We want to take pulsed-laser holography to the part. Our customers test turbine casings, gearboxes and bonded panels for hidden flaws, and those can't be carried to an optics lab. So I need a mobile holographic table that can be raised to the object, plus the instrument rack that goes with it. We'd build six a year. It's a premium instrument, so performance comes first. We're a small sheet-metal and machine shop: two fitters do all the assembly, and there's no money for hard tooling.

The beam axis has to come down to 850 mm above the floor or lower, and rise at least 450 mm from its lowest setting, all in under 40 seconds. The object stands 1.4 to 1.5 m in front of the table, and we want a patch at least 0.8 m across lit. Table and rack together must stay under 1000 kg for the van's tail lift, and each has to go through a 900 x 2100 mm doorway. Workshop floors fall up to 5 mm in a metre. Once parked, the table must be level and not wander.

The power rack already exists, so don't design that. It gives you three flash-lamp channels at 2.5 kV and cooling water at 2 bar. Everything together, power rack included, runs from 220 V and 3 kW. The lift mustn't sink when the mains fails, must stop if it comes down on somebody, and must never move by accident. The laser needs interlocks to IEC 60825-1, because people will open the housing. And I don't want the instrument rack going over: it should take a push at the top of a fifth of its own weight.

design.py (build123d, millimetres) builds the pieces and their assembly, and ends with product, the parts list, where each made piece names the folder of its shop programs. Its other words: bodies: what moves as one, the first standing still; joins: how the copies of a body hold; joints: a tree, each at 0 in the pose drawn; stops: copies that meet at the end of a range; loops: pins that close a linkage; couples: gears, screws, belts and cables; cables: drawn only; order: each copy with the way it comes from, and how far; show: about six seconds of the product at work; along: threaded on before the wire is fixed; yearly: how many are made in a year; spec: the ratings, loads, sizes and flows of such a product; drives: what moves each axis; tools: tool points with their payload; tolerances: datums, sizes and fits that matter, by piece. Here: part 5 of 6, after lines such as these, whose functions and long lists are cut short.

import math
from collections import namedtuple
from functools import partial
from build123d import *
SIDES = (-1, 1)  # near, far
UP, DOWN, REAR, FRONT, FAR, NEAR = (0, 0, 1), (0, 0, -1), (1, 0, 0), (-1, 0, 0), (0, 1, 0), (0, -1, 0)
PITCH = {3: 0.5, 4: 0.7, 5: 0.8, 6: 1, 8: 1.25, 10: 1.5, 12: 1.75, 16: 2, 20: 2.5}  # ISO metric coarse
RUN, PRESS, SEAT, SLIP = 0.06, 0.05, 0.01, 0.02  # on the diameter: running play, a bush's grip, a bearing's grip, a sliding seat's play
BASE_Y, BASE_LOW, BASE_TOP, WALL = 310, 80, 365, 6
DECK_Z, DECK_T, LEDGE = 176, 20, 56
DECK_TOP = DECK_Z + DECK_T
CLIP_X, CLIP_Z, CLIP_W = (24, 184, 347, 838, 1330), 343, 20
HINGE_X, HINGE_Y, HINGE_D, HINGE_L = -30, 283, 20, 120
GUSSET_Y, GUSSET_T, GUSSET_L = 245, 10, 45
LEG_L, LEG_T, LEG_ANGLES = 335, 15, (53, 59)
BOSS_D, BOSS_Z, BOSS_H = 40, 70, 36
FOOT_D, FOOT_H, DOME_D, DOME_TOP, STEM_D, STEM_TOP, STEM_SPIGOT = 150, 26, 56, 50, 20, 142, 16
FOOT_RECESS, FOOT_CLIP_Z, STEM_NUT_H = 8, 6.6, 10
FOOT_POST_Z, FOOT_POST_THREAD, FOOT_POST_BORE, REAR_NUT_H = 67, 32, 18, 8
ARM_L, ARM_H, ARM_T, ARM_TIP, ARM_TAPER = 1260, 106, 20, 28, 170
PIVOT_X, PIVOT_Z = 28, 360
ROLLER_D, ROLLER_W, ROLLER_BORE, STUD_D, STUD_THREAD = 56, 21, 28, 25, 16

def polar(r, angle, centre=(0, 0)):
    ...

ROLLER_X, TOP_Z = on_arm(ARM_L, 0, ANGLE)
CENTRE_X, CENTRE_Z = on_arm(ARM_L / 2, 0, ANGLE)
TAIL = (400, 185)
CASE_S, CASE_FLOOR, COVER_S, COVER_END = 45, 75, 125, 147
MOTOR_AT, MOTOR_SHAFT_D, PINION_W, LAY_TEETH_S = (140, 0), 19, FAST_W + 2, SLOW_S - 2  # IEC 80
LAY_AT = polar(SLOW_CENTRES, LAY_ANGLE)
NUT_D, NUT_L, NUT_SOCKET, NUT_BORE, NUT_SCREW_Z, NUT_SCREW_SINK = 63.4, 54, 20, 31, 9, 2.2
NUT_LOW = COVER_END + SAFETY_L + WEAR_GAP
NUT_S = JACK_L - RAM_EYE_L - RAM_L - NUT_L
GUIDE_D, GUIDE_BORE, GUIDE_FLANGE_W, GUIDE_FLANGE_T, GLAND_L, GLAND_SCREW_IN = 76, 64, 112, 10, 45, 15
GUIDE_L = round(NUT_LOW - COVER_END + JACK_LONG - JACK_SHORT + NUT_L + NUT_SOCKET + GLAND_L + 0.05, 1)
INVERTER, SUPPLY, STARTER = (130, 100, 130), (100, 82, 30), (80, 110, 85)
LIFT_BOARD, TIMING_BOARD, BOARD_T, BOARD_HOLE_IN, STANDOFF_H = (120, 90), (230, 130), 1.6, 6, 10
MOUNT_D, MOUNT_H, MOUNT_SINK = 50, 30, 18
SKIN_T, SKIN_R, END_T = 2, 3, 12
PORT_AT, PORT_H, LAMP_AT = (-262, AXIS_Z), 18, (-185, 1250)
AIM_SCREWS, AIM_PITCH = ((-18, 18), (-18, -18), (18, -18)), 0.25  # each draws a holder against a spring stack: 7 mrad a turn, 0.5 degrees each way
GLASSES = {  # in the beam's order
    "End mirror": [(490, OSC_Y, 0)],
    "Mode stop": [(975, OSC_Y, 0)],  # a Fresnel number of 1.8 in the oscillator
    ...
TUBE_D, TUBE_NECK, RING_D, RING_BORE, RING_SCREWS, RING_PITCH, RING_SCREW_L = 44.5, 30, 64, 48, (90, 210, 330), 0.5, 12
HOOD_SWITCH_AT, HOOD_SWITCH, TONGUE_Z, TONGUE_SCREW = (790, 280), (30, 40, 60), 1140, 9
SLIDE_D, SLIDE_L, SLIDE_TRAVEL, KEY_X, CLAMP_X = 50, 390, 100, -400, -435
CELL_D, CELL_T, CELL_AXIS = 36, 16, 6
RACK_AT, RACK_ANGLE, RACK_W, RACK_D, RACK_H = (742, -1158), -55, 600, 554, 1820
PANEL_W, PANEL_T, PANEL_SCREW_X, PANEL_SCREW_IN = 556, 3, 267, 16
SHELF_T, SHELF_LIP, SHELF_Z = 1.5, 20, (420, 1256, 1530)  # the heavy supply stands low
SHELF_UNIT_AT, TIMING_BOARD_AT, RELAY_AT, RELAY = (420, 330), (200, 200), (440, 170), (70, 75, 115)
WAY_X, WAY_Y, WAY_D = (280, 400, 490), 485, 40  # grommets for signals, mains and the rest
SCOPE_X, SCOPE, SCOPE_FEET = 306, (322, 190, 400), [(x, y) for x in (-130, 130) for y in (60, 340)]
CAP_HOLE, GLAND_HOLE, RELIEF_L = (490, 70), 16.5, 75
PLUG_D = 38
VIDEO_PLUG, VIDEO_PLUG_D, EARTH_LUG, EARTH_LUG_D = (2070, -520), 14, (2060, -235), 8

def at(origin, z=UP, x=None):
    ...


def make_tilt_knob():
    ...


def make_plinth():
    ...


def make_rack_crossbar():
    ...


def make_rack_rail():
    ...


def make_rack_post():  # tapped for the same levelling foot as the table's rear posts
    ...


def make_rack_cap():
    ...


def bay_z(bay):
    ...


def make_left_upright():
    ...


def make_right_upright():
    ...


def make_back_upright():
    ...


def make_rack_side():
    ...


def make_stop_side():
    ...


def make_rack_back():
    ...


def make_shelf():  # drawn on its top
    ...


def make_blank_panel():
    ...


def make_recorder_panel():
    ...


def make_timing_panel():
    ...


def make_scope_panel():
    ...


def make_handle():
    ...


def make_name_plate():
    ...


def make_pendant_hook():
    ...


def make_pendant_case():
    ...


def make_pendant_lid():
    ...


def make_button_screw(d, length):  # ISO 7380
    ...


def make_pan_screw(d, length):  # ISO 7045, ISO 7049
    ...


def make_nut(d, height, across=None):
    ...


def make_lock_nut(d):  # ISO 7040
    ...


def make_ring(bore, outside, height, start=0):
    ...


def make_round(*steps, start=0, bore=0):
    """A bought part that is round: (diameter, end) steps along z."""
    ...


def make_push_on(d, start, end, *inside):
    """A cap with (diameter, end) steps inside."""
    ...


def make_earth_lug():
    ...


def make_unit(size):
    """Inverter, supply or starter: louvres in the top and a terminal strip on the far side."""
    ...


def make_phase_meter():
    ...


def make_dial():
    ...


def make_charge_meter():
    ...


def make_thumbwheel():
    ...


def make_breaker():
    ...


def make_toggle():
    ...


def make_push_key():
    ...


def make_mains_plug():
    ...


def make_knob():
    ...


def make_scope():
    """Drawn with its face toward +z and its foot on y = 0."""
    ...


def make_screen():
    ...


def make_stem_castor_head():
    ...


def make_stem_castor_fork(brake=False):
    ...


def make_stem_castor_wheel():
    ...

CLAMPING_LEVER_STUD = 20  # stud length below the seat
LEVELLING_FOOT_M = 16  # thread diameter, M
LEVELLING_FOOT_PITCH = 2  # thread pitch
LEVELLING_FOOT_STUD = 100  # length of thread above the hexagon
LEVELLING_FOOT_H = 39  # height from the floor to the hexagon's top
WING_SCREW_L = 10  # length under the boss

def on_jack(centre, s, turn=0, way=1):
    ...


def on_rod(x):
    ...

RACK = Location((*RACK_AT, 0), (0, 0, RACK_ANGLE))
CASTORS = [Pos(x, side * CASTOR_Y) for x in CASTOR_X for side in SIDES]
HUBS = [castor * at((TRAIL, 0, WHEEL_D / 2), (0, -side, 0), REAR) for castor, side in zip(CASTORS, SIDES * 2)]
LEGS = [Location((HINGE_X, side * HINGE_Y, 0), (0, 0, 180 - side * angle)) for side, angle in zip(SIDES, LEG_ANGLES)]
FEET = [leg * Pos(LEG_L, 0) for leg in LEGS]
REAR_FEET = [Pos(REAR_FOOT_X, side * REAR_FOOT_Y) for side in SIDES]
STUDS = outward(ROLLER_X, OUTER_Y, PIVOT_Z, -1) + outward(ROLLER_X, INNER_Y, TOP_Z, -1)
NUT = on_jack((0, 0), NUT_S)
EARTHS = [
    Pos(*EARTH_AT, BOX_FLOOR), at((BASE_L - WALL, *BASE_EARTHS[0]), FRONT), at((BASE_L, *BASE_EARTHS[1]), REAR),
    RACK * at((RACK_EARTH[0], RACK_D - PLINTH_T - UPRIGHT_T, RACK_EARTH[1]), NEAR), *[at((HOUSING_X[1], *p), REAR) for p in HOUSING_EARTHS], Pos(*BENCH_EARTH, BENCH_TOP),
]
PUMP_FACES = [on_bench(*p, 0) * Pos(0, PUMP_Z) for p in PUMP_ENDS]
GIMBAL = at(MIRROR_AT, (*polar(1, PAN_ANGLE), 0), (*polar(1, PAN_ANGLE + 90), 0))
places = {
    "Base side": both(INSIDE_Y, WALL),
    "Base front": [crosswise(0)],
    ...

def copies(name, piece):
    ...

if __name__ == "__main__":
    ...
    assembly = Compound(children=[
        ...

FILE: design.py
        *copies("Tilt knob", make_tilt_knob()),  # Tilt knob
        *copies("Tilt washer", make_ring(6.4, 12, 0.5)),  # Tilt washer
        *copies("Plinth", make_plinth()),  # Plinth
        *copies("Rack crossbar", make_rack_crossbar()),  # Rack crossbar
        *copies("Rack rail", make_rack_rail()),  # Rack rail
        *copies("Rack post", make_rack_post()),  # Rack post
        *copies("Rack cap", make_rack_cap()),  # Rack cap
        *copies("Left upright", make_left_upright()),  # Left upright
        *copies("Right upright", make_right_upright()),  # Right upright

        *copies("Back upright", make_back_upright()),  # Back upright
        *copies("Shelf", make_shelf()),  # Shelf
        *copies("Grommet", make_round((WAY_D + 8, -SHELF_T), (WAY_D, 0), (WAY_D + 8, 2.2), start=-SHELF_T - 2.2, bore=WAY_D - 8)),  # Grommet
        *copies("Stop side", make_stop_side()),  # Stop side
        *copies("Rack side", make_rack_side()),  # Rack side
        *copies("Rack back", make_rack_back()),  # Rack back
        *copies("Side screw", make_button_screw(5, 8)),  # Side screw
        *copies("Back screw", make_button_screw(5, 8)),  # Back screw
        *copies("Blank panel", make_blank_panel()),  # Blank panel
        *copies("Recorder panel", make_recorder_panel()),  # Recorder panel
        *copies("Timing panel", make_timing_panel()),  # Timing panel
        *copies("Scope panel", make_scope_panel()),  # Scope panel
        *copies("Panel screw", make_pan_screw(5, 8)),  # Panel screw
        *copies("Handle", make_handle()),  # Handle
        *copies("Handle screw", make_button_screw(5, 12)),  # Handle screw
        *copies("Name plate", make_name_plate()),  # Name plate
        *copies("Plate screw", make_pan_screw(2.9, 6.5)),  # Plate screw
        *copies("Castor head", make_stem_castor_head()),  # Castor head
        *copies("Castor fork", make_stem_castor_fork()),  # Castor fork
        *copies("Castor wheel", make_stem_castor_wheel()),  # Castor wheel
        *copies("Rear castor head", make_stem_castor_head()),  # Rear castor head
        *copies("Rear castor fork", make_stem_castor_fork(brake=True)),  # Rear castor fork
        *copies("Rear castor wheel", make_stem_castor_wheel()),  # Rear castor wheel
        *copies("Castor nut", make_lock_nut(12)),  # Castor nut
        *copies("Oscilloscope", make_scope()),  # Oscilloscope
        *copies("Scope screen", make_screen()),  # Scope screen
        *copies("Scope knob", make_round((34, 5), (25, 17), (14, 26))),  # Scope knob
        *copies("Scope screw", make_pan_screw(5, 10)),  # Scope screw
        *copies("Recorder supply", make_unit((*SUPPLY[:2], 110))),  # Recorder supply
        *copies("Timing supply", make_unit(SUPPLY)),  # Timing supply
        *copies("Safety relay", make_unit(RELAY)),  # Safety relay
        *copies("Shelf screw", make_pan_screw(5, 12)),  # Shelf screw
        *copies("Shelf nut", make_nut(5, 4.7)),  # Shelf nut
        *copies("Breaker", make_breaker()),  # Breaker
        *copies("Thumbwheel", make_thumbwheel()),  # Thumbwheel
        *copies("Phase meter", make_phase_meter()),  # Phase meter
        *copies("Phase dial", make_dial()),  # Phase dial
        *copies("Charge meter", make_charge_meter()),  # Charge meter
        *copies("Rotary switch", make_round((26, -PANEL_T), (9, 3.5), (6, 14), start=-22)),  # Rotary switch
        *copies("Switch nut", make_nut(9, 2, 12)),  # Switch nut
        *copies("Knob", make_knob()),  # Knob
        *copies("Pilot lamp", make_round((8, 0), (10, 2), (6, 6), start=-18)),  # Pilot lamp
        *copies("Coax socket", make_round((10, 0), (13, 3), (9.6, 16), start=-14)),  # Coax socket
        *copies("Lamp nut", make_nut(8, 2, 10)),  # Lamp nut
        *copies("Coax nut", make_nut(10, 2, 12)),  # Coax nut
        *copies("Toggle", make_toggle()),  # Toggle
        *copies("Toggle nut", make_nut(6, 2, 9)),  # Toggle nut
        *copies("Toggle cap", make_push_on(7, 6, 17, (3 - PRESS, 14.7))),  # Toggle cap
        *copies("Key", make_push_key()),  # Key
        *copies("Start key", make_push_key()),  # Start key
        *copies("Key nut", make_nut(7, 2, 10)),  # Key nut
        *copies("Pendant hook", make_pendant_hook()),  # Pendant hook
        *copies("Hook nut", make_nut(5, 4.7)),  # Hook nut
        *copies("Pendant case", make_pendant_case()),  # Pendant case
        *copies("Pendant lid", make_pendant_lid()),  # Pendant lid
        *copies("Lid screw", make_pan_screw(2.9, 13)),  # Lid screw
        *copies("Cord grip", make_round((16, 0), (22, 5), (16, 8), (21, 23), start=-8, bore=9.5)),  # Cord grip
        *copies("Cord grip nut", make_nut(16, 5, 22)),  # Cord grip nut
        *copies("Bend relief", make_round((16, 0), (22, 5), (19, 22), (16, 50), (13, RELIEF_L), start=-9, bore=9.5)),  # Bend relief
        *copies("Trigger plug", make_round((14, 20), (27, 55), (23, 65))),  # Trigger plug
        *copies("Video plug", make_round((9, 18), (VIDEO_PLUG_D, 36))),  # Video plug
        *copies("Earth lug", make_earth_lug()),  # Earth lug
        *copies("Lamp plug", make_round((22, 25), (PLUG_D, 85), (25, 105))),  # Lamp plug
        *copies("Hose plug", make_round((16, 25), (PLUG_D, 55), (18, 75), bore=7)),  # Hose plug
        *copies("Mains plug", make_mains_plug()),  # Mains plug
        *copies("Sensor", make_round((24, 20), (10, 32))),  # Sensor
    ])

S235, S355, C45, CHROME_STEEL, FREE_CUTTING, SHEET_STEEL = "mild steel S235", "structural steel S355", "steel C45", "alloy steel 42CrMo4", "free-cutting steel 11SMnPb30", "steel DC01"
ALUMINIUM, SHEET_ALUMINIUM, BRONZE, BEARING_STEEL, GALVANISED = "aluminium 6061-T6", "aluminium 5052-H32", "phosphor bronze", "bearing steel 100Cr6", "galvanised steel DX51D"
BLUE, DARK_BLUE, SLATE, PALE, BLACK, BLACKENED, ANODISED = "#4474cc paint", "#24386c paint", "#666c90 paint", "#b6c2e6 paint", "black paint", "blackened steel", "#1c1c20 anodised"
MOTOR = "IEC brake motor 80 B14, 0.75 kW, 1400 rpm, 230/400 V, oil-tight flange, hexagon on the fan end, spring brake 8 N m with 230 V rectifier"  # in delta; its own lip seal runs on its shaft
LINED = "mild steel strip with sintered bronze and PTFE lining"
CLAMPING_LEVER = "adjustable clamping lever M8 x 20, lever 63 mm, zinc"
LEVELLING_FOOT = "levelling foot M16 x 100, stud of class 8.8, base 80, rubber pad, 800 kg"
CONTROL_STATION = "two-hand control station IP65: enable, up and down, momentary, and emergency stop, latching, 3 NC; 24 V 3 A"
CONNECTOR = "keyed circular connector M20 with its cable plug, 18 poles and leading earth, 60 V 5 A"
TOOTH_WASHER = "serrated lock washer DIN 6798 A 5.3"
THRUST_BEARING = "thrust ball bearing 51106, 30 x 47 x 11"
RACK_CASTOR = "swivel castor, stem or bolt hole 100 x 32, M12 x 25, 80 kg"
BRAKE_CASTOR = "swivel castor, stem or bolt hole 100 x 32, M12 x 25, brake, 80 kg"
HOLOGRAM_RECORDER = "photothermoplastic hologram recorder with its corona charger, 24 V 40 W"
OSCILLOSCOPE = "two-channel storage oscilloscope, 230 V 60 W"


def thread(d, z0, z1, centre=(0, 0), male=True, pitch=None):
    return {"male": male, "d": d, "pitch": pitch or PITCH[d], "from": [*centre, z0], "to": [*centre, z1]}


def made(folder, material, finish, *threads):
    return {"folder": folder, "material": material, "finish": finish, **({"threads": list(threads)} if threads else {})}


def bought(name, material, finish, grams, *threads, **more):
    return {"bought": name, "material": material, "finish": finish, "grams": grams, **({"threads": list(threads)} if threads else {}), **more}


def some(name, *numbers):
    return [f"{name}-{k}" for k in numbers or range(1, len(places[name]) + 1)]


def every(*names):
    return [copy for name in names for copy in some(name)]


def place_of(copy):
    name, _, number = copy.rpartition("-")
    return places[name][int(number) - 1]


def spot(place, *offset):
    return [round(v, 3) for v in (place * Pos(*offset or (0, 0, 0))).position]


def heading(place, way=UP):
    return [round(v, 6) for v in (place * Pos(*way)).position - place.position]


def put(copies, way, travel):
    return {"put": copies, "from": list(way), "travel": travel}


def steered(copies, *moves):
    """The way out, move by move: a direction and a distance."""
    return {"put": copies, "path": [[round(v * far, 3) for v in way] for way, far in moves]}


def along(copies, travel, way=UP):
    """Steps that bring each copy in along one of its own axes; those that come the same way go together."""
    steps = {}
    for copy in copies:
        steps.setdefault(tuple(heading(place_of(copy), way)), []).append(copy)
    return [put(group, axis, travel) for axis, group in steps.items()]


def group(name, steps, way, travel):
    return [{"group": name, "steps": steps}, put(["@" + name], way, travel)]


def joined(how, copies, to):
    """Each copy to its share of the others."""
    many = max(len(copies), len(to))
    return [[copies[k * len(copies) // many], to[k * len(to) // many], how] for k in range(many)]


def hinge(name, on, moves, place, axis=UP, **more):
    return {"name": name, "type": "hinge", "on": on, "moves": moves, "at": spot(place), "axis": heading(place, axis), **more}


def pair(k):
    return 2 * k - 1, 2 * k


pieces = {
    "Base side": made("base_side", S235, BLUE),
    "Base front": made("base_front", S235, BLUE),
    "Base rear": made("base_rear", S235, BLUE),
    "Front deck": made("front_deck", S235, BLUE),
    "Rear deck": made("rear_deck", S235, BLUE),
    "Jack beam": made("jack_beam", S235, BLUE),
    "Pivot lug": made("pivot_lug", S235, BLUE),
    "Pivot gusset": made("pivot_gusset", S235, BLUE),
    "Tail lug": made("tail_lug", S235, BLUE),
    "Lower track": made("lower_track", S235, BLUE),
    "Service chock": made("service_chock", S235, "#9a4038 paint"),
    "Chock screw": bought("knurled thumb screw DIN 653 M6 x 25", "mild steel", BLACKENED, 23, thread(6, 0, -25)),
    "Floor pan": made("floor_pan", S235, BLUE),
    "Pan shim": bought("shim rings DIN 988 6 x 12, picked to fill the gap", "mild steel", "steel", 1.3),
    "Pan screw": {"bought": "ISO7380 M5x16"},
    "Guard rail": made("guard_rail", S235, BLUE),
    "Safety edge": bought("self-adhesive safety edge 12 x 15, NC contact chain, 24 V 100 mA", "rubber", "#9a4038 plastic", 190),
    "Rail clip": made("rail_clip", S235, BLUE),
    "Clip screw": {"bought": "ISO7380 M6x10"},
    "Fork top": made("fork_top", S235, BLUE),
    "Fork cheek": made("fork_cheek", S235, BLUE),
    "King pin": made("king_pin", S355, "steel"),
    "King bush": bought("PTFE-lined bush ISO 3547 30 x 34 x 20", LINED, "tin", 30),
    "Thrust race": bought(THRUST_BEARING, BEARING_STEEL, "steel", 26.2),
    "Thrust balls": bought(THRUST_BEARING, BEARING_STEEL, "steel", 17.2),
    "Thrust washer": bought(THRUST_BEARING, BEARING_STEEL, "steel", 25.5),
    "Circlip": bought("external circlip DIN 471 30 x 1.5", "spring steel", "blackened steel", 3.3, flexible=True),
    "Wheel": made("wheel", C45, "zinc steel"),
    "Wheel axle": made("wheel_axle", C45, BLACKENED),
    "Axle nut": {"bought": "ISO7040 M16"},
    "Wheel bearing inner ring": bought("BEARING 6204", BEARING_STEEL, "steel", 34),
    "Wheel bearing outer ring": bought("BEARING 6204", BEARING_STEEL, "steel", 72),
    "Hub spacer": made("hub_spacer", FREE_CUTTING, BLACKENED),
    "Side spacer": made("side_spacer", FREE_CUTTING, BLACKENED),
    "Hinge lug": made("hinge_lug", S235, BLUE),
    "Hinge gusset": made("hinge_gusset", S235, BLUE),
    "Knuckle": made("knuckle", S355, BLUE),
    "Leg": made("leg", S355, BLUE),
    "Foot boss": made("foot_boss", S355, BLUE, thread(STEM_D, 0, BOSS_H, male=False)),
    "Hinge screw": bought("shoulder screw ISO 7379 20 x 120, M16", "alloy steel", BLACKENED, 400, thread(16, -HINGE_L, -HINGE_L - 22)),
    "Leg lock": bought(CLAMPING_LEVER, "mild steel", BLACKENED, 21.4, thread(8, 0, -CLAMPING_LEVER_STUD)),
    "Lock lever": bought(CLAMPING_LEVER, "zinc", BLACK, 60),
    "Foot stem": made("foot_stem", C45, BLACKENED, thread(STEM_D, DOME_TOP + 5, STEM_TOP)),
    "Foot": made("foot", S235, "#e6c414 paint"),
    "Foot clip": bought("shaft circlip DIN 471 16 x 1, groove 15.2 x 1.1", "spring steel", BLACKENED, 0.8, flexible=True),
    "Stem nut": {"bought": "ISO4035 M20", "finish": BLACKENED},
    "Inner arm": made("inner_arm", S355, BLUE, thread(STUD_THREAD, 0, ARM_T, (ARM_L, 0), male=False)),
    "Outer arm": made("outer_arm", S355, BLUE, thread(STUD_THREAD, 0, ARM_T, (ARM_L, 0), male=False)),
    "Arm bolt": {"bought": "ISO4017 M10x16"},
    "Yoke": made("yoke", S355, BLUE),
    "Yoke lug": made("yoke_lug", S355, BLUE),
    "Yoke bolt": {"bought": "ISO4017 M12x45"},
    "Centre shaft": made("centre_shaft", C45, BLACKENED),
    "Centre spacer": made("centre_spacer", FREE_CUTTING, BLACKENED),
    "Centre cap": made("centre_cap", C45, "black paint"),
    "Shaft screw": {"bought": "ISO10642 M12x30", "finish": BLACKENED},
    "Cap screw": {"bought": "ISO10642 M6x20"},
    "Pivot bush": bought("PTFE-lined flanged bush ISO 3547 30 x 34 x 16, flange 42", LINED, "tin", 31),
    "Centre bush": bought("PTFE-lined flanged bush ISO 3547 40 x 44 x 26, flange 53", LINED, "tin", 62),
    "Eye bush": bought("PTFE-lined bush ISO 3547 30 x 34 x 40", LINED, "tin", 60),
    "Pivot pin": made("pivot_pin", CHROME_STEEL, "steel"),
    "Jack pin": made("jack_pin", CHROME_STEEL, "steel"),
    "Keeper": made("keeper", S235, "zinc steel"),
    "Keeper screw": {"bought": "ISO4017 M6x16"},
    "Roller": made("roller", CHROME_STEEL, "steel"),
    "Roller bush": bought("PTFE-lined bush ISO 3547 25 x 28 x 20", LINED, "tin", 19),
    "Roller stud": made("roller_stud", CHROME_STEEL, "steel", thread(STUD_THREAD, 1 - ARM_T, -3)),
    "Tail eye": made("tail_eye", C45, BLACKENED),
    "Eye screw": {"bought": "ISO4762 M10x30"},
    "Gear case": made("gear_case", ALUMINIUM, DARK_BLUE),
    "Case gasket": made("case_gasket", "card", "#7a8a70 plastic"),  # oil-proof gasket paper
    "Gear cover": made("gear_cover", ALUMINIUM, DARK_BLUE),
    "Case screw": {"bought": "ISO4762 M6x35"},
    "Case bolt": {"bought": "ISO4762 M8x100"},
    "Case dowel": {"bought": "ISO2338 6x24"},
    "Oil plug": bought("taper plug DIN 906 M12 x 1.5", "mild steel", "zinc steel", 6.9, thread(12, 0, -10, pitch=1.5)),
    "Oil filler": bought("oil filler elbow M12 x 1.5 taper, 45 degrees, with a vented wing cap", "brass", "nickel", 75, thread(12, 0, -10, pitch=1.5)),
    "Shaft seal": bought("rotary shaft seal 40 x 47 x 4, nbr", "rubber NBR", "black rubber", 3),
    "Taper cup": bought("taper roller bearing 30206, 30 x 62 x 17.25", BEARING_STEEL, "steel", 76),
    "Taper cone": bought("taper roller bearing 30206, 30 x 62 x 17.25", BEARING_STEEL, "steel", 154),
    "Screw bearing inner ring": bought("taper roller bearing 32008, 40 x 68 x 19", BEARING_STEEL, "steel", 181),
    "Screw bearing outer ring": bought("taper roller bearing 32008, 40 x 68 x 19", BEARING_STEEL, "steel", 89),
    "Bearing shim": bought("shim rings DIN 988 55 x 68, picked for 0.05 of end play", "mild steel", "steel", 4.9),
    "Lay bearing inner ring": bought("BEARING 6004", BEARING_STEEL, "steel", 23),
    "Lay bearing outer ring": bought("BEARING 6004", BEARING_STEEL, "steel", 46),
    "Wave washer": bought("wave spring washer 41.6 x 35 x 0.5 for a 6004: 3.5 free, 2 as fitted", "spring steel", BLACKENED, 1.6, flexible=True),
    "Slow wheel": made("slow_wheel", CHROME_STEEL, "steel"),
    "Fast wheel": made("fast_wheel", CHROME_STEEL, "steel"),
    "Lay shaft": made("lay_shaft", CHROME_STEEL, "steel"),
    "Lay spacer": made("lay_spacer", FREE_CUTTING, BLACKENED),
    "Motor pinion": made("motor_pinion", CHROME_STEEL, "steel"),
    "Pinion screw": {"bought": "ISO4026 M5x6"},
    "Slow key": bought("parallel key DIN 6885 A 8 x 7 x 20", C45, "steel", 8),
    "Fast key": bought("parallel key DIN 6885 A 6 x 6 x 14", C45, "steel", 3.6),
    "Motor": bought(MOTOR, "aluminium", DARK_BLUE, 8360, *[thread(6, 0, -12, polar(50, angle), male=False) for angle in (45, 135, 225, 315)]),
    "Motor brake": bought(MOTOR, "mild steel", "zinc steel", 1900),
    "Motor cowl": bought(MOTOR, "mild steel", "black paint", 480),
    "Motor shaft": bought(MOTOR, C45, "steel", 855),
    "Motor seal": {"bought": "ORING 76x2"},
    "Copper ring": bought("flat sealing ring DIN 7603 6 x 10 x 1, copper, for M6", "copper", "copper", 0.43),
    "Motor screw": {"bought": "ISO4762 M6x25"},
    "Lead screw": made("lead_screw", CHROME_STEEL, "steel"),
    "Lead nut": made("lead_nut", BRONZE, "bronze"),
    "Safety nut": made("safety_nut", BRONZE, "bronze"),
    "Safety pin": {"bought": "ISO2338 5x20"},
    "Ram": made("ram", C45, "steel"),
    "Nut screw": {"bought": "ISO10642 M6x10"},
    "Ram eye": made("ram_eye", C45, BLACKENED),
    "Ram pin": bought("slotted spring pin ISO 8752 8 x 40, heavy duty, 42.76 kN", "spring steel", BLACKENED, 8.9),
    "Guide tube": made("guide_tube", S235, DARK_BLUE),
    "Guide flange": made("guide_flange", S235, DARK_BLUE),
    "Flange screw": {"bought": "ISO4762 M8x25"},
    "Gland": made("gland", BRONZE, "bronze"),
    "Gland screw": {"bought": "ISO7380 M8x12"},
    "Grease nipple": bought("grease nipple M6, DIN 71412 A, straight", "zinc steel", "zinc steel", 3.1, thread(6, 0, -5.5)),
    "Control box": made("control_box", GALVANISED, "zinc steel"),
    "Box lid": made("box_lid", GALVANISED, "zinc steel"),
    "Box screw": {"bought": "TAPPING 4.2x9.5"},
    "Inverter": bought("frequency inverter 230 V 0.75 kW, 4.2 A, with brake relay, IP20", "ABS", "dark grey plastic", 1300),
    "Lift supply": bought("enclosed power supply 230 V to 24 V 50 W", "aluminium", "aluminium", 230),
    "Starter": bought("enclosed starter: mains terminals and contactor 230 V 9 A, coil 24 V", "ABS", "grey plastic", 600),
    "Unit screw": {"bought": "ISO7045 M5x10"},
    "Earth tag": bought("ring terminal M5, protective earth", "copper", "tin", 0.4),
    "Earth washer": bought(TOOTH_WASHER, "spring steel", "zinc steel", 0.25),
    "Box earth screw": {"bought": "ISO7045 M5x8"},
    "Earth screw": {"bought": "ISO7045 M5x6"},
    "Lift board": made("lift_board", "FR4", "green"),
    "Timing board": made("timing_board", "FR4", "green"),
    "Standoff": bought("spacer M3 x 10, tapped through", "brass", "brass", 1.4, thread(3, 0, STANDOFF_H, male=False)),
    "Board screw": {"bought": "ISO7045 M3x6"},
    "Standoff screw": {"bought": "ISO7045 M3x10"},
    "Short standoff screw": {"bought": "ISO7045 M3x6"},
    "Stop button": bought("emergency stop button 22 mm, latching, 3 NC, 24 V 3 A", "PA6", "red plastic", 60, thread(22, 0, -14, pitch=1)),
    "Key switch": bought("key switch 22 mm, align - off - run, key free only when off, 1 NO in align and 3 NO in run, 24 V 3 A", "zinc", "nickel", 90, thread(22, 0, -14, pitch=1)),
    "Reset button": bought("illuminated push button 22 mm, 1 NO, 24 V 3 A, lamp 24 V 20 mA", "PA6", "blue plastic", 45, thread(22, 0, -14, pitch=1)),
    "Lift breaker": bought("lockable mains switch and circuit breaker for a 22 mm hole, 2 poles, 250 V 10 A", "PA6", "black plastic", 80, thread(22, 0, -14, pitch=1)),
    "Button nut": bought("thin panel nut M22x1, hexagon 25, 3 thick, brass", "brass", "nickel", 4.5, thread(22, 0, 3, male=False, pitch=1)),
    "Mains inlet": bought("keyed mains inlet M20 with its cable socket, 2 poles and earth, 250 V 16 A", "PA6", "black plastic", 60, thread(20, 0, -12, pitch=1.5)),
    "Socket": bought(CONNECTOR, "zinc", "zinc steel", 60, thread(20, 0, -12, pitch=1.5)),
    "Socket nut": bought("thin panel nut M20x1.5, hexagon 24, 3 thick, brass", "brass", "nickel", 5.3, thread(20, 0, 3, male=False, pitch=1.5)),
    "Limit switch": bought("inductive limit switch M12, flush, two-wire, 4 mm, NC, 24 V 200 mA", "brass", "nickel", 30, thread(12, 0, -42, pitch=1)),
    "Limit nut": bought("thin panel nut M12x1, hexagon 17, 4 thick, brass", "brass", "nickel", 4.6, thread(12, 0, 4, male=False, pitch=1)),
    "Platform side": made("platform_side", S235, BLUE),
    "Platform front": made("platform_front", S235, BLUE),
    "Side edge": bought("self-adhesive safety edge 6 x 12, 1218 long, NC contact chain, 24 V 100 mA", "rubber", "#4474cc plastic", 70),
    "End edge": bought("self-adhesive safety edge 6 x 12, 608 long, NC contact chain, 24 V 100 mA", "rubber", "#4474cc plastic", 35),
    "Platform table": made("platform_table", S235, BLUE),
    "Platform lug": made("platform_lug", S235, BLUE),
    "Upper track": made("upper_track", S235, BLUE),
    "Rubber mount": bought("rubber buffer mount 50 x 30 M10, stud 28 mm and tapped hole, 1400 N", "rubber", "black rubber", 152, thread(10, 0, -28), thread(10, MOUNT_H, MOUNT_H - 9, male=False)),
    "Mount nut": {"bought": "ISO7040 M10"},
    "Mount screw": {"bought": "ISO4762 M10x80"},
    "Bench": made("bench", "cast iron", "dark grey paint"),
    "Lap strip": made("lap_strip", ALUMINIUM, ANODISED),
    "Lap screw": {"bought": "ISO4762 M4x30"},
    "Hood seal": bought("self-adhesive foam tape 10 x 3, EPDM, with a sliding skin", "foam", "black rubber", 6),
    "Front plate": made("front_plate", ALUMINIUM, "#141a30 paint", thread(20, 0, END_T, PORT_AT, male=False, pitch=1.5)),
    "Rear plate": made("rear_plate", ALUMINIUM, BLUE),
    "End washer": bought("serrated lock washer DIN 6798 A 8.4", "spring steel", BLACKENED, 0.75),
    "End screw": {"bought": "ISO4762 M8x25", "finish": BLACKENED},
    "Lift station": bought(CONTROL_STATION, "PC", "grey plastic", 600),
    "Lift button": bought(CONTROL_STATION, "PA6", "black plastic", 8),
    "Station stop": bought(CONTROL_STATION, "PA6", "red plastic", 25),
    "Station screw": {"bought": "ISO7045 M5x12"},
    "Shield": made("shield", ALUMINIUM, BLACK),
    "Shield screw": {"bought": "ISO7380 M6x25"},
    "Skirt": made("skirt", SHEET_STEEL, BLUE),
    "Hood": made("hood", SHEET_STEEL, BLUE),
    "Skirt washer": bought(TOOTH_WASHER, "spring steel", BLACKENED, 0.25),
    "Skirt screw": {"bought": "ISO7380 M5x12", "finish": BLUE},
    "Wing screw": bought("wing screw M5 x 10, DIN 316", "zinc steel", "chrome", 6.5, thread(5, 0, -WING_SCREW_L)),
    "Hood washer": bought(TOOTH_WASHER, "spring steel", BLACKENED, 0.25),
    "Hood screw": {"bought": "ISO7380 M5x12", "finish": BLUE},
    "Grip": made("grip", S235, "chrome"),
    "Grip screw": {"bought": "ISO10642 M5x25"},
    "Roof grip screw": {"bought": "ISO7380 M5x12"},
    "Window ring": made("window_ring", "brass C360", "brass"),
    "Window": bought("optical window 76 x 4, red filter glass", "glass", "#30141c plastic", 46),
    "Window seal": {"bought": "ORING 73x2"},
    "Window screw": {"bought": "ISO4762 M4x25"},
    "Port cap": made("port_cap", ALUMINIUM, BLUE, thread(20, -11, -3, pitch=1.5)),
    "Spreader": bought("biconcave fused silica lens f -9, clear aperture 9, on a blank 25 x 6, coated for 694 nm", "glass", "clear", 6),
    "Laser lamp": bought("signal lamp 16 mm, 24 V 20 mA", "PC", "white plastic", 14, thread(16, 0, -16, pitch=1)),
    "Housing socket": bought("keyed high-voltage connector M20 with its cable plug, 2 poles 5 kV, leading earth and 2 lagging pilots", "PBT", "black plastic", 70, thread(20, 0, -14, pitch=1.5)),
    "Signal socket": bought(CONNECTOR, "zinc", "zinc steel", 60, thread(20, 0, -14, pitch=1.5)),
    "Video socket": bought("BNC feed-through socket 75 ohm, M10 x 0.75", "brass", "nickel", 18, thread(10, 0, -END_T, pitch=0.75)),
    "Water union": bought("bulkhead union M16 x 1.5, for push-lock hose", "stainless steel", "stainless steel", 45, thread(16, 0, -END_T - 4, pitch=1.5)),
    "Strap screw": {"bought": "ISO7045 M5x12"},
    "Optic holder": made("optic_holder", ALUMINIUM, ANODISED),
    "Optic post": made("optic_post", ALUMINIUM, ANODISED),
    "Tube post": made("tube_post", ALUMINIUM, ANODISED),
    "Rod post": made("rod_post", ALUMINIUM, ANODISED),
    "Post screw": {"bought": "ISO4762 M6x25"},
    "Mirror": bought("flat dielectric laser mirror 25 x 6, 99.5% at 694 nm and 45 degrees", "glass", "chrome", 7),
    "End mirror": bought("flat dielectric laser mirror 25 x 6, 99.8% at 694 nm and 0 degrees, back polished, passing 633 nm", "glass", "chrome", 7),
    "Delay mirror": bought("flat dielectric laser mirror 25 x 6, 99.5% at 694 nm and 0 to 10 degrees", "glass", "chrome", 7),
    "Etalon": bought("sapphire output etalon 25 x 6, uncoated, parallel to 2 seconds, 26% at its peaks", "glass", "clear", 12),
    "Beam splitter": bought("plate beam splitter 25 x 6, reflecting 95% at 694 nm and 45 degrees, back coated against reflection", "glass", "clear", 7),
    "Reference filter": bought("neutral glass filter 25 x 6, density 2.0 at 694 nm", "glass", "dark grey plastic", 7),
    "Focusing lens": bought("plano-convex lens 25 x 6, f 100, coated for 694 nm", "glass", "clear", 6),
    "Collimator": bought("plano-convex lens 25 x 6, f 400, coated for 694 nm", "glass", "clear", 6),
    "Mode stop": bought("mode aperture 1.6 in a ceramic disc 25 x 6", "ceramic", "white plastic", 11),
    "Pinhole": bought("diamond pinhole 0.3 in its centring cell 25 x 6", "stainless steel", "stainless steel", 20),
    "Aim screw": bought("fine adjusting screw M4 x 0.25, 25 long, socket head", "stainless steel", "stainless steel", 3, thread(4, 0, -25, pitch=AIM_PITCH)),
    "Spring stack": bought("5 disc springs DIN 2093 A 8 x 4.2 x 0.4, stacked alternately: 3 free, 120 N as fitted", "spring steel", BLACKENED, 0.55),
    "Tube screw": {"bought": "ISO4026 M6x10"},
    "Ring screw": bought("fine set screw M6 x 0.5, 12 long, brass tip", "stainless steel", "stainless steel", 2.3, thread(6, 0, -RING_SCREW_L, pitch=RING_PITCH)),
    "Alignment laser": bought("helium-neon laser head 5 mW, 44.5 x 290, with its 24 V 15 W supply", "aluminium", "black paint", 700),
    "Pockels cell": bought("Pockels cell KD*P, 10 mm aperture, with its polariser and 24 V driver", "aluminium", "aluminium", 220),
    "Camera": bought("video camera with 25 mm lens, 24 V 5 W", "aluminium", "grey paint", 450),
    "Recorder": bought(HOLOGRAM_RECORDER, "aluminium", "black paint", 2400),
    "Recorder film": bought(HOLOGRAM_RECORDER, "glass", "clear", 14),
    "Hood switch": bought("tongue-operated safety switch, positive break, 2 contacts, 24 V 3 A", "PBT", "red plastic", 80),
    "Switch tongue": bought("angled actuator for the safety switch", "stainless steel", "stainless steel", 95, *[thread(5, 0, 14, (side * TONGUE_SCREW, 0), male=False) for side in SIDES]),
    "Tongue screw": {"bought": "ISO7380 M5x12", "finish": BLUE},
    "Shutter": bought("laser safety shutter, 10 mm aperture, shut by its spring, 24 V 3 W", "aluminium", "black paint", 240),
    "Igniter": bought("potted series igniter for a flash lamp: 2.5 kV in, 20 kV trigger pulse, 24 V 2 W", "PBT", "black plastic", 480),
    "Bench unit screw": {"bought": "ISO7045 M5x12"},
    "Pump end": made("pump_end", "stainless steel 316", "stainless steel"),
    "Pump dowel": {"bought": "ISO2338 6x24"},
    "Pump tube": made("pump_tube", "brass C360", "silver"),
    "Tie rod": made("tie_rod", "stainless steel 303", "stainless steel"),
    "Tie screw": {"bought": "ISO4762 M5x25"},
    "Seal plate": made("seal_plate", "stainless steel 304", "stainless steel"),
    "Seal screw": {"bought": "ISO4762 M4x10"},
    "Tube seal": {"bought": "ORING 57x2"},
    "Crystal seal": {"bought": "ORING 8x2"},
    "Flash lamp": bought("xenon flash lamp 8 x 250, arc 150, 2.5 kV, 1500 J", "glass", "clear", 25),
    "Lamp cap": bought("push-on lamp connector in a silicone boot, 30 kV", "silicone", "red plastic", 12),
    "Laser rod": bought("ruby laser rod 8 x 220, doped for 150 between undoped sapphire ends", "glass", "#d0305a plastic", 44),
    "Hose nipple": bought("self-sealing quick coupling M10 x 1 taper, with its insert for push-lock hose", "stainless steel", "stainless steel", 28, thread(10, 0, -6, pitch=1)),
    "Rod tube": made("rod_tube", ALUMINIUM, ANODISED),
    "Rod collar": made("rod_collar", ALUMINIUM, "aluminium"),
    "Rod sleeve": made("rod_sleeve", ALUMINIUM, ANODISED),
    "Slide tube": made("slide_tube", ALUMINIUM, ANODISED),
    "Collar screw": {"bought": "ISO4026 M5x5"},
    "Key screw": {"bought": "ISO7380 M6x10", "finish": BLACKENED},
    "Rod clamp": bought("knurled thumb screw DIN 653 M6 x 12", "mild steel", BLACKENED, 20, thread(6, 0, -12)),
    "Head back": made("head_back", ALUMINIUM, ANODISED),
    "Head roof": made("head_roof", ALUMINIUM, ANODISED),
    "Head sole": made("head_sole", ALUMINIUM, ANODISED),
    "Head screw": {"bought": "ISO4026 M5x10", "finish": BLACKENED},
    "Roof screw": {"bought": "ISO10642 M4x14", "finish": BLACKENED},
    "Sole screw": {"bought": "ISO10642 M4x20", "finish": BLACKENED},
    "Pan pin": {"bought": "ISO2338 6x32"},
    "Gimbal": made("gimbal", ALUMINIUM, ANODISED),
    "Pan lock": bought("knurled thumb screw DIN 653 M4 x 20", "mild steel", BLACKENED, 7, thread(4, 0, -20)),
    "Mirror cell": made("mirror_cell", ALUMINIUM, ANODISED, *[{"male": False, "d": 4, "pitch": PITCH[4], "from": [side * CELL_D / 2, 0, CELL_AXIS], "to": [side * (CELL_D / 2 - 9), 0, CELL_AXIS]} for side in SIDES]),
    "Head mirror": bought("convex mirror 25 x 6, radius 300, 99% at 694 nm", "glass", "chrome", 7),
    "Tilt knob": made("tilt_knob", "stainless steel 303", "stainless steel", thread(4, -7, -1.5)),
    "Tilt washer": {"bought": "DIN137 M6"},
    "Plinth": made("plinth", SHEET_STEEL, SLATE),
    "Rack crossbar": made("rack_crossbar", S235, SLATE),
    "Rack rail": made("rack_rail", S235, SLATE),
    "Rack post": made("rack_post", S355, SLATE, thread(LEVELLING_FOOT_M, 0, FOOT_POST_THREAD, male=False)),
    "Rack cap": made("rack_cap", SHEET_STEEL, SLATE),
    "Left upright": made("left_upright", S235, SLATE),
    "Right upright": made("right_upright", S235, SLATE),
    "Back upright": made("back_upright", S235, SLATE),
    "Shelf": made("shelf", SHEET_STEEL, SLATE),
    "Grommet": bought("rubber grommet for a 40 mm hole, 40 x 32, 1.5 mm panel", "rubber", "black rubber", 6.7, flexible=True),
    "Stop side": made("stop_side", SHEET_ALUMINIUM, SLATE),
    "Rack side": made("rack_side", SHEET_ALUMINIUM, SLATE),
    "Rack back": made("rack_back", SHEET_ALUMINIUM, SLATE),
    "Side screw": {"bought": "ISO7380 M5x8", "finish": SLATE},
    "Back screw": {"bought": "ISO7380 M5x8", "finish": SLATE},
    "Blank panel": made("blank_panel", SHEET_ALUMINIUM, PALE),
    "Recorder panel": made("recorder_panel", SHEET_ALUMINIUM, PALE),
    "Timing panel": made("timing_panel", SHEET_ALUMINIUM, PALE),
    "Scope panel": made("scope_panel", SHEET_ALUMINIUM, PALE),
    "Panel screw": {"bought": "ISO7045 M5x8"},
    "Handle": made("handle", S235, "chrome"),
    "Handle screw": {"bought": "ISO7380 M5x12"},
    "Name plate": made("name_plate", "brass C260", "brass"),
    "Plate screw": {"bought": "TAPPING 2.9x6.5", "finish": BLACKENED},
    "Castor head": bought(RACK_CASTOR, "zinc steel", "zinc steel", 82, thread(12, 0, 25)),
    "Castor fork": bought(RACK_CASTOR, "zinc steel", "zinc steel", 155),
    "Castor wheel": bought(RACK_CASTOR, "rubber", "#8c7c38 plastic", 230),
    "Rear castor head": bought(BRAKE_CASTOR, "zinc steel", "zinc steel", 82, thread(12, 0, 25)),
    "Rear castor fork": bought(BRAKE_CASTOR, "zinc steel", "zinc steel", 218),
    "Rear castor wheel": bought(BRAKE_CASTOR, "rubber", "#8c7c38 plastic", 230),
    "Castor nut": {"bought": "ISO7040 M12"},
    "Oscilloscope": bought(OSCILLOSCOPE, "aluminium", "#a9b0d2 paint", 9500, *[{"male": False, "d": 5, "pitch": PITCH[5], "from": [x, 0, -y], "to": [x, 10, -y]} for x, y in SCOPE_FEET]),
    "Scope screen": bought(OSCILLOSCOPE, "glass", "#d2e8ee plastic", 30),
    "Scope knob": bought(OSCILLOSCOPE, "ABS", "grey plastic", 10),
    "Scope screw": {"bought": "ISO7045 M5x10"},
    "Recorder supply": bought("enclosed linear power supply 230 V to 24 V 80 W", "aluminium", "aluminium", 2500),
    "Timing supply": bought("enclosed power supply 230 V to 24 V 50 W", "aluminium", "aluminium", 230),
    "Safety relay": bought("two-channel safety relay 24 V 2.5 W, force-guided 3 NO and 1 NC, with cross-fault detection and monitored reset", "PC", "yellow plastic", 380),
    "Shelf screw": {"bought": "ISO7045 M5x12"},
    "Shelf nut": {"bought": "ISO4032 M5"},
    "Breaker": bought("snap-in mains switch and circuit breaker, 250 V 6 A", "PA6", "black plastic", 60),
    "Thumbwheel": bought("snap-in thumbwheel switch, 4 decades, with a diode on each contact", "ABS", "black plastic", 40),
    "Phase meter": bought("snap-in moving-coil meter 90 x 84, 100 uA", "ABS", "#7d82a0 plastic", 180),
    "Phase dial": bought("snap-in moving-coil meter 90 x 84, 100 uA", "acrylic", "white plastic", 6),
    "Charge meter": bought("snap-in edgewise meter 105 x 42, 1 mA", "acrylic", "white plastic", 120),
    "Rotary switch": bought("coded rotary switch 12 ways, with a diode on each contact, M9 x 0.75 bush, 30 V 0.3 A", "PA6", "grey plastic", 16, thread(9, -PANEL_T, 3.5, pitch=0.75)),
    "Switch nut": bought("panel nut M9 x 0.75", "brass", "nickel", 1, thread(9, 0, 2, male=False, pitch=0.75)),
    "Knob": bought("push-on control knob 25 mm, for a 6 mm shaft", "ABS", "#d8d8d0 plastic", 5),
    "Pilot lamp": bought("LED pilot lamp 8 mm, 2 V 20 mA", "PC", "#e0604c plastic", 3, thread(8, 0, -8, pitch=0.75)),
    "Coax socket": bought("BNC socket 50 ohm, M10 x 0.75", "brass", "nickel", 10, thread(10, 0, -9, pitch=0.75)),
    "Lamp nut": bought("thin panel nut M8x0.75, hexagon 10, 2 thick, brass", "brass", "nickel", 0.6, thread(8, 0, 2, male=False, pitch=0.75)),
    "Coax nut": bought("thin panel nut M10x0.75, hexagon 12, 2 thick, brass", "brass", "nickel", 0.8, thread(10, 0, 2, male=False, pitch=0.75)),
    "Toggle": bought("miniature toggle switch, M6 x 0.75 bush, 250 V 3 A", "PA6", "chrome", 4, thread(6, -PANEL_T, 5, pitch=0.75)),
    "Toggle nut": bought("panel nut M6 x 0.75", "brass", "nickel", 0.7, thread(6, 0, 2, male=False, pitch=0.75)),
    "Toggle cap": bought("push-on lever cap for a miniature toggle", "PVC", "white plastic", 0.5),
    "Key": bought("miniature push button, white, M7 x 0.75 bush, 30 V 1 A", "PA6", "white plastic", 2.5, thread(7, -PANEL_T, 3.5, pitch=0.75)),
    "Start key": bought("miniature push button, red, M7 x 0.75 bush, 30 V 1 A", "PA6", "red plastic", 2.5, thread(7, -PANEL_T, 3.5, pitch=0.75)),
    "Key nut": bought("panel nut M7 x 0.75", "brass", "nickel", 0.8, thread(7, 0, 2, male=False, pitch=0.75)),
    "Pendant hook": made("pendant_hook", "stainless steel 303", "stainless steel", thread(5, -12, -1.5)),
    "Hook nut": {"bought": "ISO4032 M5"},
    "Pendant case": made("pendant_case", "PA12", "black plastic"),
    "Pendant lid": made("pendant_lid", SHEET_ALUMINIUM, ANODISED),
    "Lid screw": {"bought": "TAPPING 2.9x13", "finish": BLACKENED},
    "Cord grip": bought("nylon cable gland M16 x 1.5, for 4.5 to 10 mm cable", "pa6", "light grey plastic", 6.4, thread(16, 0, -8, pitch=1.5)),
    "Cord grip nut": bought("nylon lock nut M16 x 1.5", "pa6", "light grey plastic", 1.3, thread(16, 0, 5, male=False, pitch=1.5)),
    "Bend relief": bought("nylon cable gland M16 x 1.5 with bend protection, for 4.5 to 10 mm cable", "pa6", "light grey plastic", 11, thread(16, 0, -9, pitch=1.5)),
    "Trigger plug": bought("keyed circular cable plug, 5 poles, 60 V 5 A", "zinc", "zinc steel", 50),
    "Video plug": bought("BNC cable plug 75 ohm", "brass", "nickel", 14),
    "Earth lug": bought("ring terminal M6 for 10 mm2, protective earth", "copper", "tin", 5),
    "Lamp plug": bought("keyed high-voltage cable plug, 2 poles 5 kV, leading earth and 2 lagging pilots", "PBT", "black plastic", 140),
    "Hose plug": bought("self-sealing coupling, for push-lock hose", "acetal (POM)", "grey plastic", 55),
    "Mains plug": bought("mains plug with earth contact, 250 V 16 A", "PVC", "white plastic", 55),
    "Sensor": bought("piezoelectric vibration pick-up with magnet foot, 100 mV/g", "stainless steel", "stainless steel", 60),
    "Foot post": made("foot_post", S355, BLUE, thread(LEVELLING_FOOT_M, 0, FOOT_POST_THREAD, male=False)),
    "Rear foot stud": bought(LEVELLING_FOOT, "zinc steel", "zinc steel", 215.7, thread(LEVELLING_FOOT_M, 0, LEVELLING_FOOT_STUD)),
    "Rear foot": bought(LEVELLING_FOOT, "PA6", "black plastic", 55.1),
    "Rear foot nut": {"bought": "ISO4035 M16", "finish": BLACKENED},
}

JACK_UP, JACK_DOWN = heading(on_jack((0, 0), 0)), heading(on_jack((0, 0), 0), DOWN)
RACK_FRONT, RACK_BACK, RACK_LEFT, RACK_RIGHT = (heading(RACK, way) for way in (NEAR, FAR, FRONT, REAR))
IN_BASE, IN_RACK = range(1, 7), range(7, 13)  # the standoffs of the two boards
OUT_OF_RACK = (RACK_FRONT, RACK_D)
RAM_RANGE = [round(NUT_LOW - NUT_S, 2), round(COVER_END + GUIDE_L - GLAND_L - NUT_S - NUT_L - NUT_SOCKET, 2)]
GUSSET_CORNER, SIDE_CORNER = (GUSSET_L + HINGE_X, GUSSET_Y + GUSSET_T - HINGE_Y), (HINGE_X, BASE_Y - HINGE_Y)
LEG_STOPS = [round(math.degrees(math.atan2(y, x) - way * math.asin(LEG_T / 2 / math.hypot(x, y))), 1) for (x, y), way in ((GUSSET_CORNER, -1), (SIDE_CORNER, 1))]
STEM_OVER = STEM_TOP - BOSS_Z - BOSS_H
STEM_UP, STEM_DOWN, NUT_OFF = (360 / PITCH[STEM_D] * rise for rise in (BOSS_Z - DOME_TOP, STEM_OVER - STEM_NUT_H, STEM_OVER + 2))
REAR_UP, REAR_OFF = (360 / LEVELLING_FOOT_PITCH * rise for rise in (FOOT_POST_Z - REAR_NUT_H - LEVELLING_FOOT_H, LEVELLING_FOOT_H + LEVELLING_FOOT_STUD - FOOT_POST_Z + LEVELLING_FOOT_PITCH))
SIDE_NAMES, CASTOR_NAMES = ("near", "far"), ("front near", "front far", "rear near", "rear far")
ROLLER_NAMES = ("lower near roller", "lower far roller", "upper near roller", "upper far roller")

bodies = {
    "base": every("Base side"),
    "inner frame": every("Inner arm", "Yoke", "Yoke lug", "Yoke bolt", "Centre bush") + some("Pivot bush", 1, 2) + some("Roller stud", 3, 4) + ["Jack pin-2", "Keeper-6"] + some("Keeper screw", 11, 12),
    "outer frame": every("Outer arm", "Arm bolt", "Centre shaft", "Centre spacer", "Centre cap", "Shaft screw", "Cap screw") + some("Pivot bush", 3, 4) + some("Roller stud", 1, 2),
    "platform": every(*list(places)[list(places).index("Platform side"):list(places).index("Slide tube")], "Collar screw", "Key screw", "Rod clamp")
    + some("Pivot pin", 3, 4) + some("Keeper", 3, 4) + some("Keeper screw", 5, 6, 7, 8) + some("Earth tag", 5, 6, 7) + some("Earth washer", 5, 6, 7),  # the bench floats on its mounts, and each optic holder on its springs
    "jack": every("Tail eye", "Eye screw", "Gear case", "Gear cover", "Case screw", "Case dowel", "Oil plug", "Taper cup", "Screw bearing outer ring", "Bearing shim", "Lay bearing outer ring", "Wave washer",
                  "Case gasket", "Case bolt", "Oil filler", "Shaft seal", "Motor seal", "Copper ring",
                  "Motor", "Motor brake", "Motor cowl", "Motor screw", "Guide tube", "Guide flange", "Flange screw", "Gland", "Gland screw", "Grease nipple", "Limit switch", "Limit nut") + ["Eye bush-1"],
    "ram": every("Lead nut", "Safety nut", "Safety pin", "Ram", "Nut screw", "Ram eye", "Ram pin") + ["Eye bush-2"],
    "screw": every("Lead screw", "Slow wheel", "Slow key", "Taper cone", "Screw bearing inner ring"),
    "lay shaft": every("Lay shaft", "Fast wheel", "Fast key", "Lay spacer", "Lay bearing inner ring"),
    "rotor": every("Motor shaft", "Motor pinion", "Pinion screw"),
    "rod": every("Slide tube", "Head back", "Head roof", "Head sole", "Head screw", "Roof screw", "Sole screw", "Pan pin"),
    "gimbal": every("Gimbal", "Pan lock"),
    "mirror": every("Mirror cell", "Head mirror", "Tilt knob", "Tilt washer"),
}
joints = [
    hinge("lower pivot", "base", "inner frame", at((PIVOT_X, 0, PIVOT_Z), NEAR)),
    hinge("centre pivot", "inner frame", "outer frame", at((CENTRE_X, 0, CENTRE_Z), FAR)),
    hinge("upper pivot", "outer frame", "platform", at((PIVOT_X, 0, TOP_Z), NEAR)),
    hinge("jack swing", "base", "jack", at((TAIL[0], 0, TAIL[1]), NEAR)),
    {"name": "lift", "type": "slide", "on": "jack", "moves": "ram", "at": spot(NUT), "axis": JACK_UP, "range": RAM_RANGE},
    hinge("screw", "jack", "screw", on_jack((0, 0), CASE_FLOOR)),
    hinge("lay shaft", "jack", "lay shaft", on_jack(LAY_AT, CASE_FLOOR)),
    hinge("motor", "jack", "rotor", on_jack(MOTOR_AT, COVER_END)),
    {"name": "rod", "type": "slide", "on": "platform", "moves": "rod", "at": spot(on_rod(KEY_X)), "axis": list(FRONT), "range": [-SLIDE_TRAVEL, SLIDE_TRAVEL], "holds_by": ["Rod clamp-1", "Slide tube-1"]},
    hinge("head pan", "rod", "gimbal", GIMBAL, FAR, holds_by=["Pan lock-2", "Pan pin-1"]),
    hinge("mirror tilt", "gimbal", "mirror", GIMBAL, REAR, holds_by=["Tilt washer-1", "Gimbal-1"]),
]
stops = [
    {"joint": "lift", "at": RAM_RANGE[0], "between": ["Safety nut-1", "Gear cover-1"]},
    {"joint": "lift", "at": RAM_RANGE[1], "between": ["Lead nut-1", "Gland-1"]},
    *[{"joint": "rod", "at": side * SLIDE_TRAVEL, "between": ["Slide tube-1", "Key screw-1"]} for side in SIDES],
]
for k, name in enumerate(ROLLER_NAMES, 1):
    bodies[name] = [f"Roller-{k}", f"Roller bush-{k}"]
    joints.append(hinge(name, "outer frame" if k < 3 else "inner frame", name, STUDS[k - 1]))
for k, name in enumerate(CASTOR_NAMES, 1):
    bodies[name + " fork"] = [f"{n}-{k}" for n in ("Fork top", "King pin", "Thrust race", "Thrust balls", "Circlip", "Wheel axle", "Axle nut", "Hub spacer")] + [f"{n}-{j}" for n in ("Fork cheek", "Side spacer", "Wheel bearing inner ring") for j in pair(k)]
    bodies[name + " wheel"] = [f"Wheel-{k}"] + some("Wheel bearing outer ring", *pair(k))
    joints += [hinge(name + " swivel", "base", name + " fork", CASTORS[k - 1] * Pos(0, 0, DECK_Z)), hinge(name + " wheel", name + " fork", name + " wheel", HUBS[k - 1])]
for k, (name, side) in enumerate(zip(SIDE_NAMES, SIDES), 1):
    bodies[name + " leg"] = [f"{n}-{k}" for n in ("Knuckle", "Leg", "Foot boss")]
    bodies[name + " stem"] = [f"Foot stem-{k}", f"Foot clip-{k}"]
    bodies[name + " foot"] = [f"Foot-{k}"]
    bodies[name + " lock nut"] = [f"Stem nut-{k}"]
    stem = {"type": "screw", "at": spot(FEET[k - 1], 0, 0, BOSS_Z), "axis": list(UP), "pitch": PITCH[STEM_D]}
    swing = [round(stop - LEG_ANGLES[k - 1], 1) for stop in LEG_STOPS]
    joints += [
        hinge(name + " outrigger", "base", name + " leg", LEGS[k - 1] * Pos(0, 0, DECK_TOP), (0, 0, -side), range=swing, holds_by=[f"Leg lock-{k}", f"Knuckle-{k}"]),
        # Screwed down, the stem raises its corner of the table, or finds a floor that lies lower
        {"name": name + " stem", "on": name + " leg", "moves": name + " stem", **stem, "range": [-STEM_DOWN, STEM_UP], "after": {name + " lock nut": STEM_DOWN}},
        {"name": name + " lock nut", "on": name + " stem", "moves": name + " lock nut", **stem, "range": [0, NUT_OFF], "comes_out": True},
        hinge(name + " foot", name + " stem", name + " foot", FEET[k - 1] * Pos(0, 0, FOOT_H)),
    ]
    stops += [{"joint": name + " outrigger", "at": angle, "between": [f"Leg-{k}", f"{stop}-{k}"]} for angle, stop in zip(swing, ("Hinge gusset", "Base side"))]
    stops += [{"joint": name + " stem", "at": angle, "between": [f"{stop}-{k}", f"Foot boss-{k}"]} for angle, stop in ((-STEM_DOWN, "Stem nut"), (STEM_UP, "Foot stem"))]
for k, (name, place) in enumerate(zip(CASTOR_NAMES[2:], REAR_FEET), 1):
    bodies[name + " stud"] = [f"Rear foot stud-{k}"]
    bodies[name + " foot"] = [f"Rear foot-{k}"]
    bodies[name + " lock nut"] = [f"Rear foot nut-{k}"]
    stud = {"type": "screw", "at": spot(place, 0, 0, FOOT_POST_Z), "axis": list(DOWN), "pitch": LEVELLING_FOOT_PITCH}
    joints += [
        # Screwed down, the stud lifts its rear castor off the floor
        {"name": name + " stud", "on": "base", "moves": name + " stud", **stud, "range": [-REAR_UP, REAR_OFF], "after": {name + " lock nut": REAR_UP}, "comes_out": True},
        {"name": name + " lock nut", "on": name + " stud", "moves": name + " lock nut", **stud, "range": [0, REAR_UP]},
        hinge(name + " foot", name + " stud", name + " foot", place * Pos(0, 0, LEVELLING_FOOT_H / 2)),  # its ball also lets it tilt to the floor
    ]
    stops += [{"joint": name + " stud", "at": -REAR_UP, "between": [f"Rear foot nut-{k}", f"Foot post-{k}"]}]
    stops += [{"joint": name + " lock nut", "at": angle, "between": [f"Rear foot nut-{k}", f"{stop}-{k}"]} for angle, stop in ((0, "Foot post"), (REAR_UP, "Rear foot stud"))]

joins = [  # MAG fillet welds; the rack's trays and shelves are stitch welded
    *[[side, other, "weld"] for side in some("Base side") for other in every("Base front", "Base rear", "Front deck", "Rear deck", "Jack beam")],
    *joined("weld", every("Base front", "Base rear"), every("Front deck", "Rear deck")),
    *joined("weld", every("Pivot lug", "Pivot gusset", "Hinge lug", "Hinge gusset"), some("Base front")), *joined("weld", some("Pivot gusset"), some("Front deck")),
    *joined("weld", some("Hinge gusset"), some("Hinge lug")),
    *joined("weld", some("Tail lug"), some("Jack beam")), *joined("weld", some("Foot post"), some("Rear deck")),
    *[[track, other, "weld"] for track in some("Lower track") for other in every("Rear deck", "Base rear")],
    *joined("weld", some("Fork cheek"), some("Fork top")), *joined("weld", some("King pin"), some("Fork top")),
    *joined("weld", some("Leg"), some("Knuckle")), *joined("weld", some("Leg"), some("Foot boss")),
    *joined("weld", some("Yoke lug"), some("Yoke")), *joined("weld", some("Guide flange"), some("Guide tube")),
    *joined("weld", every("Platform side", "Platform front", "Platform lug", "Upper track"), some("Platform table")), *joined("weld", some("Platform side"), some("Platform front")),
    *[[upright, other, "weld"] for upright in every("Left upright", "Right upright", "Back upright") for other in every("Plinth", "Rack cap", "Shelf")],
    *[[bar, other, "weld"] for bar in some("Rack crossbar") for other in every("Plinth", "Rack rail")], *joined("weld", some("Rack post"), some("Rack rail")),
    *joined("press", some("King bush"), every("Front deck", "Rear deck")), *joined("press", some("Pivot bush"), every("Inner arm", "Outer arm")),
    *joined("press", some("Centre bush"), some("Inner arm")), *joined("press", some("Eye bush"), every("Tail eye", "Ram eye")), *joined("press", some("Roller bush"), some("Roller")),
    *joined("press", some("Wheel bearing outer ring"), some("Wheel")), *joined("press", some("Thrust race"), some("King pin")),
    *joined("press", ["Taper cup-1", "Lay bearing outer ring-1", *some("Case dowel", 1, 2)], some("Gear case")),
    *joined("press", some("Case dowel", 3, 4), some("Gear cover")), *joined("press", some("Safety pin"), some("Lead nut")), *joined("press", some("Pump dowel"), some("Bench")),
    *joined("press", some("Lamp cap"), some("Flash lamp")), *joined("press", some("Toggle cap"), some("Toggle", 15, 16)),
    *[[f"{name}-{k}", f"Crystal seal-{4 * k + j}", "press"] for k in range(1, 4) for name, ends in (("Flash lamp", (-3, -1)), ("Laser rod", (-2, 0))) for j in ends],  # only the squeezed O-rings grip them
    *joined("press", every("Taper cone", "Screw bearing inner ring"), some("Lead screw")), *joined("press", some("Lay bearing inner ring"), some("Lay shaft")),
    *joined("press", some("Pan pin"), every("Head roof", "Head sole")), *joined("press", some("Knob"), some("Rotary switch")), ["Ram pin-1", "Ram eye-1", "press"],
    *joined("weld", some("Rail clip"), some("Guard rail")), *joined("glue", some("Safety edge"), some("Guard rail")),
    *joined("glue", every("Side edge", "End edge", "Hood seal"), every("Platform side", "Platform front", "Rear plate", "Lap strip")), ["Shaft seal-1", "Gear cover-1", "press"],
    *joined("snap", every("Thumbwheel", "Phase meter"), some("Timing panel")), ["Charge meter-1", "Recorder panel-1", "snap"], ["Breaker-1", "Plinth-1", "snap"],
    *joined("glue", every(*GLASSES, "Head mirror"), every("Optic holder", "Mirror cell")), ["Rod sleeve-1", "Rod tube-1", "glue"], ["Spreader-1", "Port cap-1", "glue"],
    ["Pendant case-1", "Pendant hook-1", "rests"],
]


def castor_steps(k):
    bearings = [step for j, way in zip(pair(k), (DOWN, UP)) for step in along([f"Wheel bearing inner ring-{j}", f"Wheel bearing outer ring-{j}"], 40, way)]
    wheel = [{"put": [f"Wheel-{k}"]}, bearings[0], *along([f"Hub spacer-{k}"], 40), bearings[1], *along([f"Side spacer-{2 * k - 1}"], 20, DOWN), *along([f"Side spacer-{2 * k}"], 20)]
    return group(f"castor {k}", [
        {"put": [f"Fork top-{k}"]}, put([f"King pin-{k}"], UP, 20), put(some("Fork cheek", *pair(k)), DOWN, 20), put([f"Thrust {name}-{k}" for name in ("race", "balls", "washer")], UP, 60),
        *group(f"wheel {k}", wheel, DOWN, 120), *along([f"Wheel axle-{k}"], 100, DOWN), *along([f"Axle nut-{k}"], 30)], DOWN, 220)


def leg_steps(k):
    foot = [{"put": [f"Foot-{k}"]}, put([f"Foot stem-{k}"], UP, 30), put([f"Foot clip-{k}"], DOWN, 12)]
    steps = [{"put": [f"Leg-{k}"]}, put([f"Knuckle-{k}", f"Foot boss-{k}"], UP, 120), *group(f"foot {k}", foot, DOWN, 90), put([f"Stem nut-{k}"], UP, 45)]
    return [*group(f"outrigger {k}", steps, heading(LEGS[k - 1], REAR), 90), put([f"Hinge screw-{k}"], UP, 150), *along(unit("Leg lock", "Lock lever", k=k), 30)]


def rear_foot_steps(k):
    return group(f"rear foot {k}", [{"put": unit("Rear foot", "Rear foot stud", k=k)}, put([f"Rear foot nut-{k}"], UP, 90)], DOWN, 90)


def pin_steps(pin, keeper, *clear):
    out, aside = heading(place_of(pin)), heading(place_of(pin), REAR)
    return [steered([pin], (out, 90), *clear), steered([f"Keeper-{keeper}"], (aside, 9), (out, 40), *clear), steered(some("Keeper screw", *pair(keeper)), (out, 40), *clear)]


def roller_steps(k, *clear):
    way = (heading(STUDS[k - 1]), 100), *clear
    return [{"group": f"roller {k}", "steps": [{"put": [f"Roller-{k}"]}, *along([f"Roller bush-{k}"], 30)]}, steered([f"@roller {k}"], *way), steered([f"Roller stud-{k}"], *way)]


def pump_steps(k):
    first, second = some("Pump end", *pair(k))
    steps = [{"put": [f"Pump tube-{k}"]}, put(some("Hose nipple", *pair(k)), UP, 20), *along(some("Tube seal", *pair(k)), 10), *along([first], 15), put(some("Tie rod", *range(4 * k - 3, 4 * k + 1)), REAR, 180),
             *along([second], 15), *along(some("Tie screw", *range(8 * k - 7, 8 * k + 1)), 30), put([f"Flash lamp-{k}", f"Laser rod-{k}"], REAR, 260)]
    for j in pair(k):
        way = heading(PUMP_FACES[j - 1])
        steps += [put(some("Crystal seal", *pair(j)), way, 50), put([f"Seal plate-{j}"], way, 50), put(some("Seal screw", *pair(j)), way, 20), put([f"Lamp cap-{j}"], way, 45)]
    return group(f"pump head {k}", steps, UP, 160)


def panel_steps(panel, bay):
    def here(*names):
        return [copy for copy in every(*names) if bay_z(bay) < place_of(copy).position.Z < bay_z(bay + 1) and bay < 5]

    fronts = (("Switch nut", "Toggle nut", "Key nut", "Pilot lamp", "Coax socket", "Thumbwheel", "Charge meter"), ("Phase meter", "Phase dial"), ("Knob",))
    steps = [{"put": [panel]}, put(some("Handle", *pair(bay + 1)), RACK_FRONT, 20), put(some("Handle screw", *range(4 * bay + 1, 4 * bay + 5)) + here("Rotary switch", "Toggle", "Key"), RACK_BACK, 30)]
    steps += [put(here(*names), RACK_FRONT, 60) for names in fronts if here(*names)]
    steps += [put(here("Lamp nut", "Coax nut"), RACK_BACK, 25)] * bool(here("Lamp nut"))
    return [*group(f"panel {bay + 1}", steps, RACK_FRONT, 80), put(some("Panel screw", *range(4 * bay + 1, 4 * bay + 5)), RACK_FRONT, 20)]


def tube_steps(k, tube):
    screws = some("Ring screw", *range(6 * k - 5, 6 * k + 1))
    return group(tube.lower(), [{"put": some("Tube post", *pair(k))}, put([tube + "-1"], FRONT, 240), *along(screws, 15)], UP, 140)


def rail_steps(k, way):
    count = len(CLIP_X)
    clips, screws = (some(name, *range(count * (k - 1) + 1, count * k + 1)) for name in ("Rail clip", "Clip screw"))
    steps = [{"put": [f"Guard rail-{k}"]}, put(clips, DOWN, 20), put([f"Safety edge-{k}"], UP, 20)]
    return [{"group": f"guard rail {k}", "steps": steps}, steered([f"@guard rail {k}"], (UP, 45), (way, 60)), put(screws, way, 20)]


def earth_steps(k, *clear):
    screw = every("Box earth screw", "Earth screw", "Strap screw")[k - 1]
    return [steered([copy], (heading(EARTHS[k - 1]), 20), *clear) for copy in (f"Earth washer-{k}", f"Earth tag-{k}", screw)]


def unit(*names, k=1):
    return [f"{name}-{k}" for name in names]
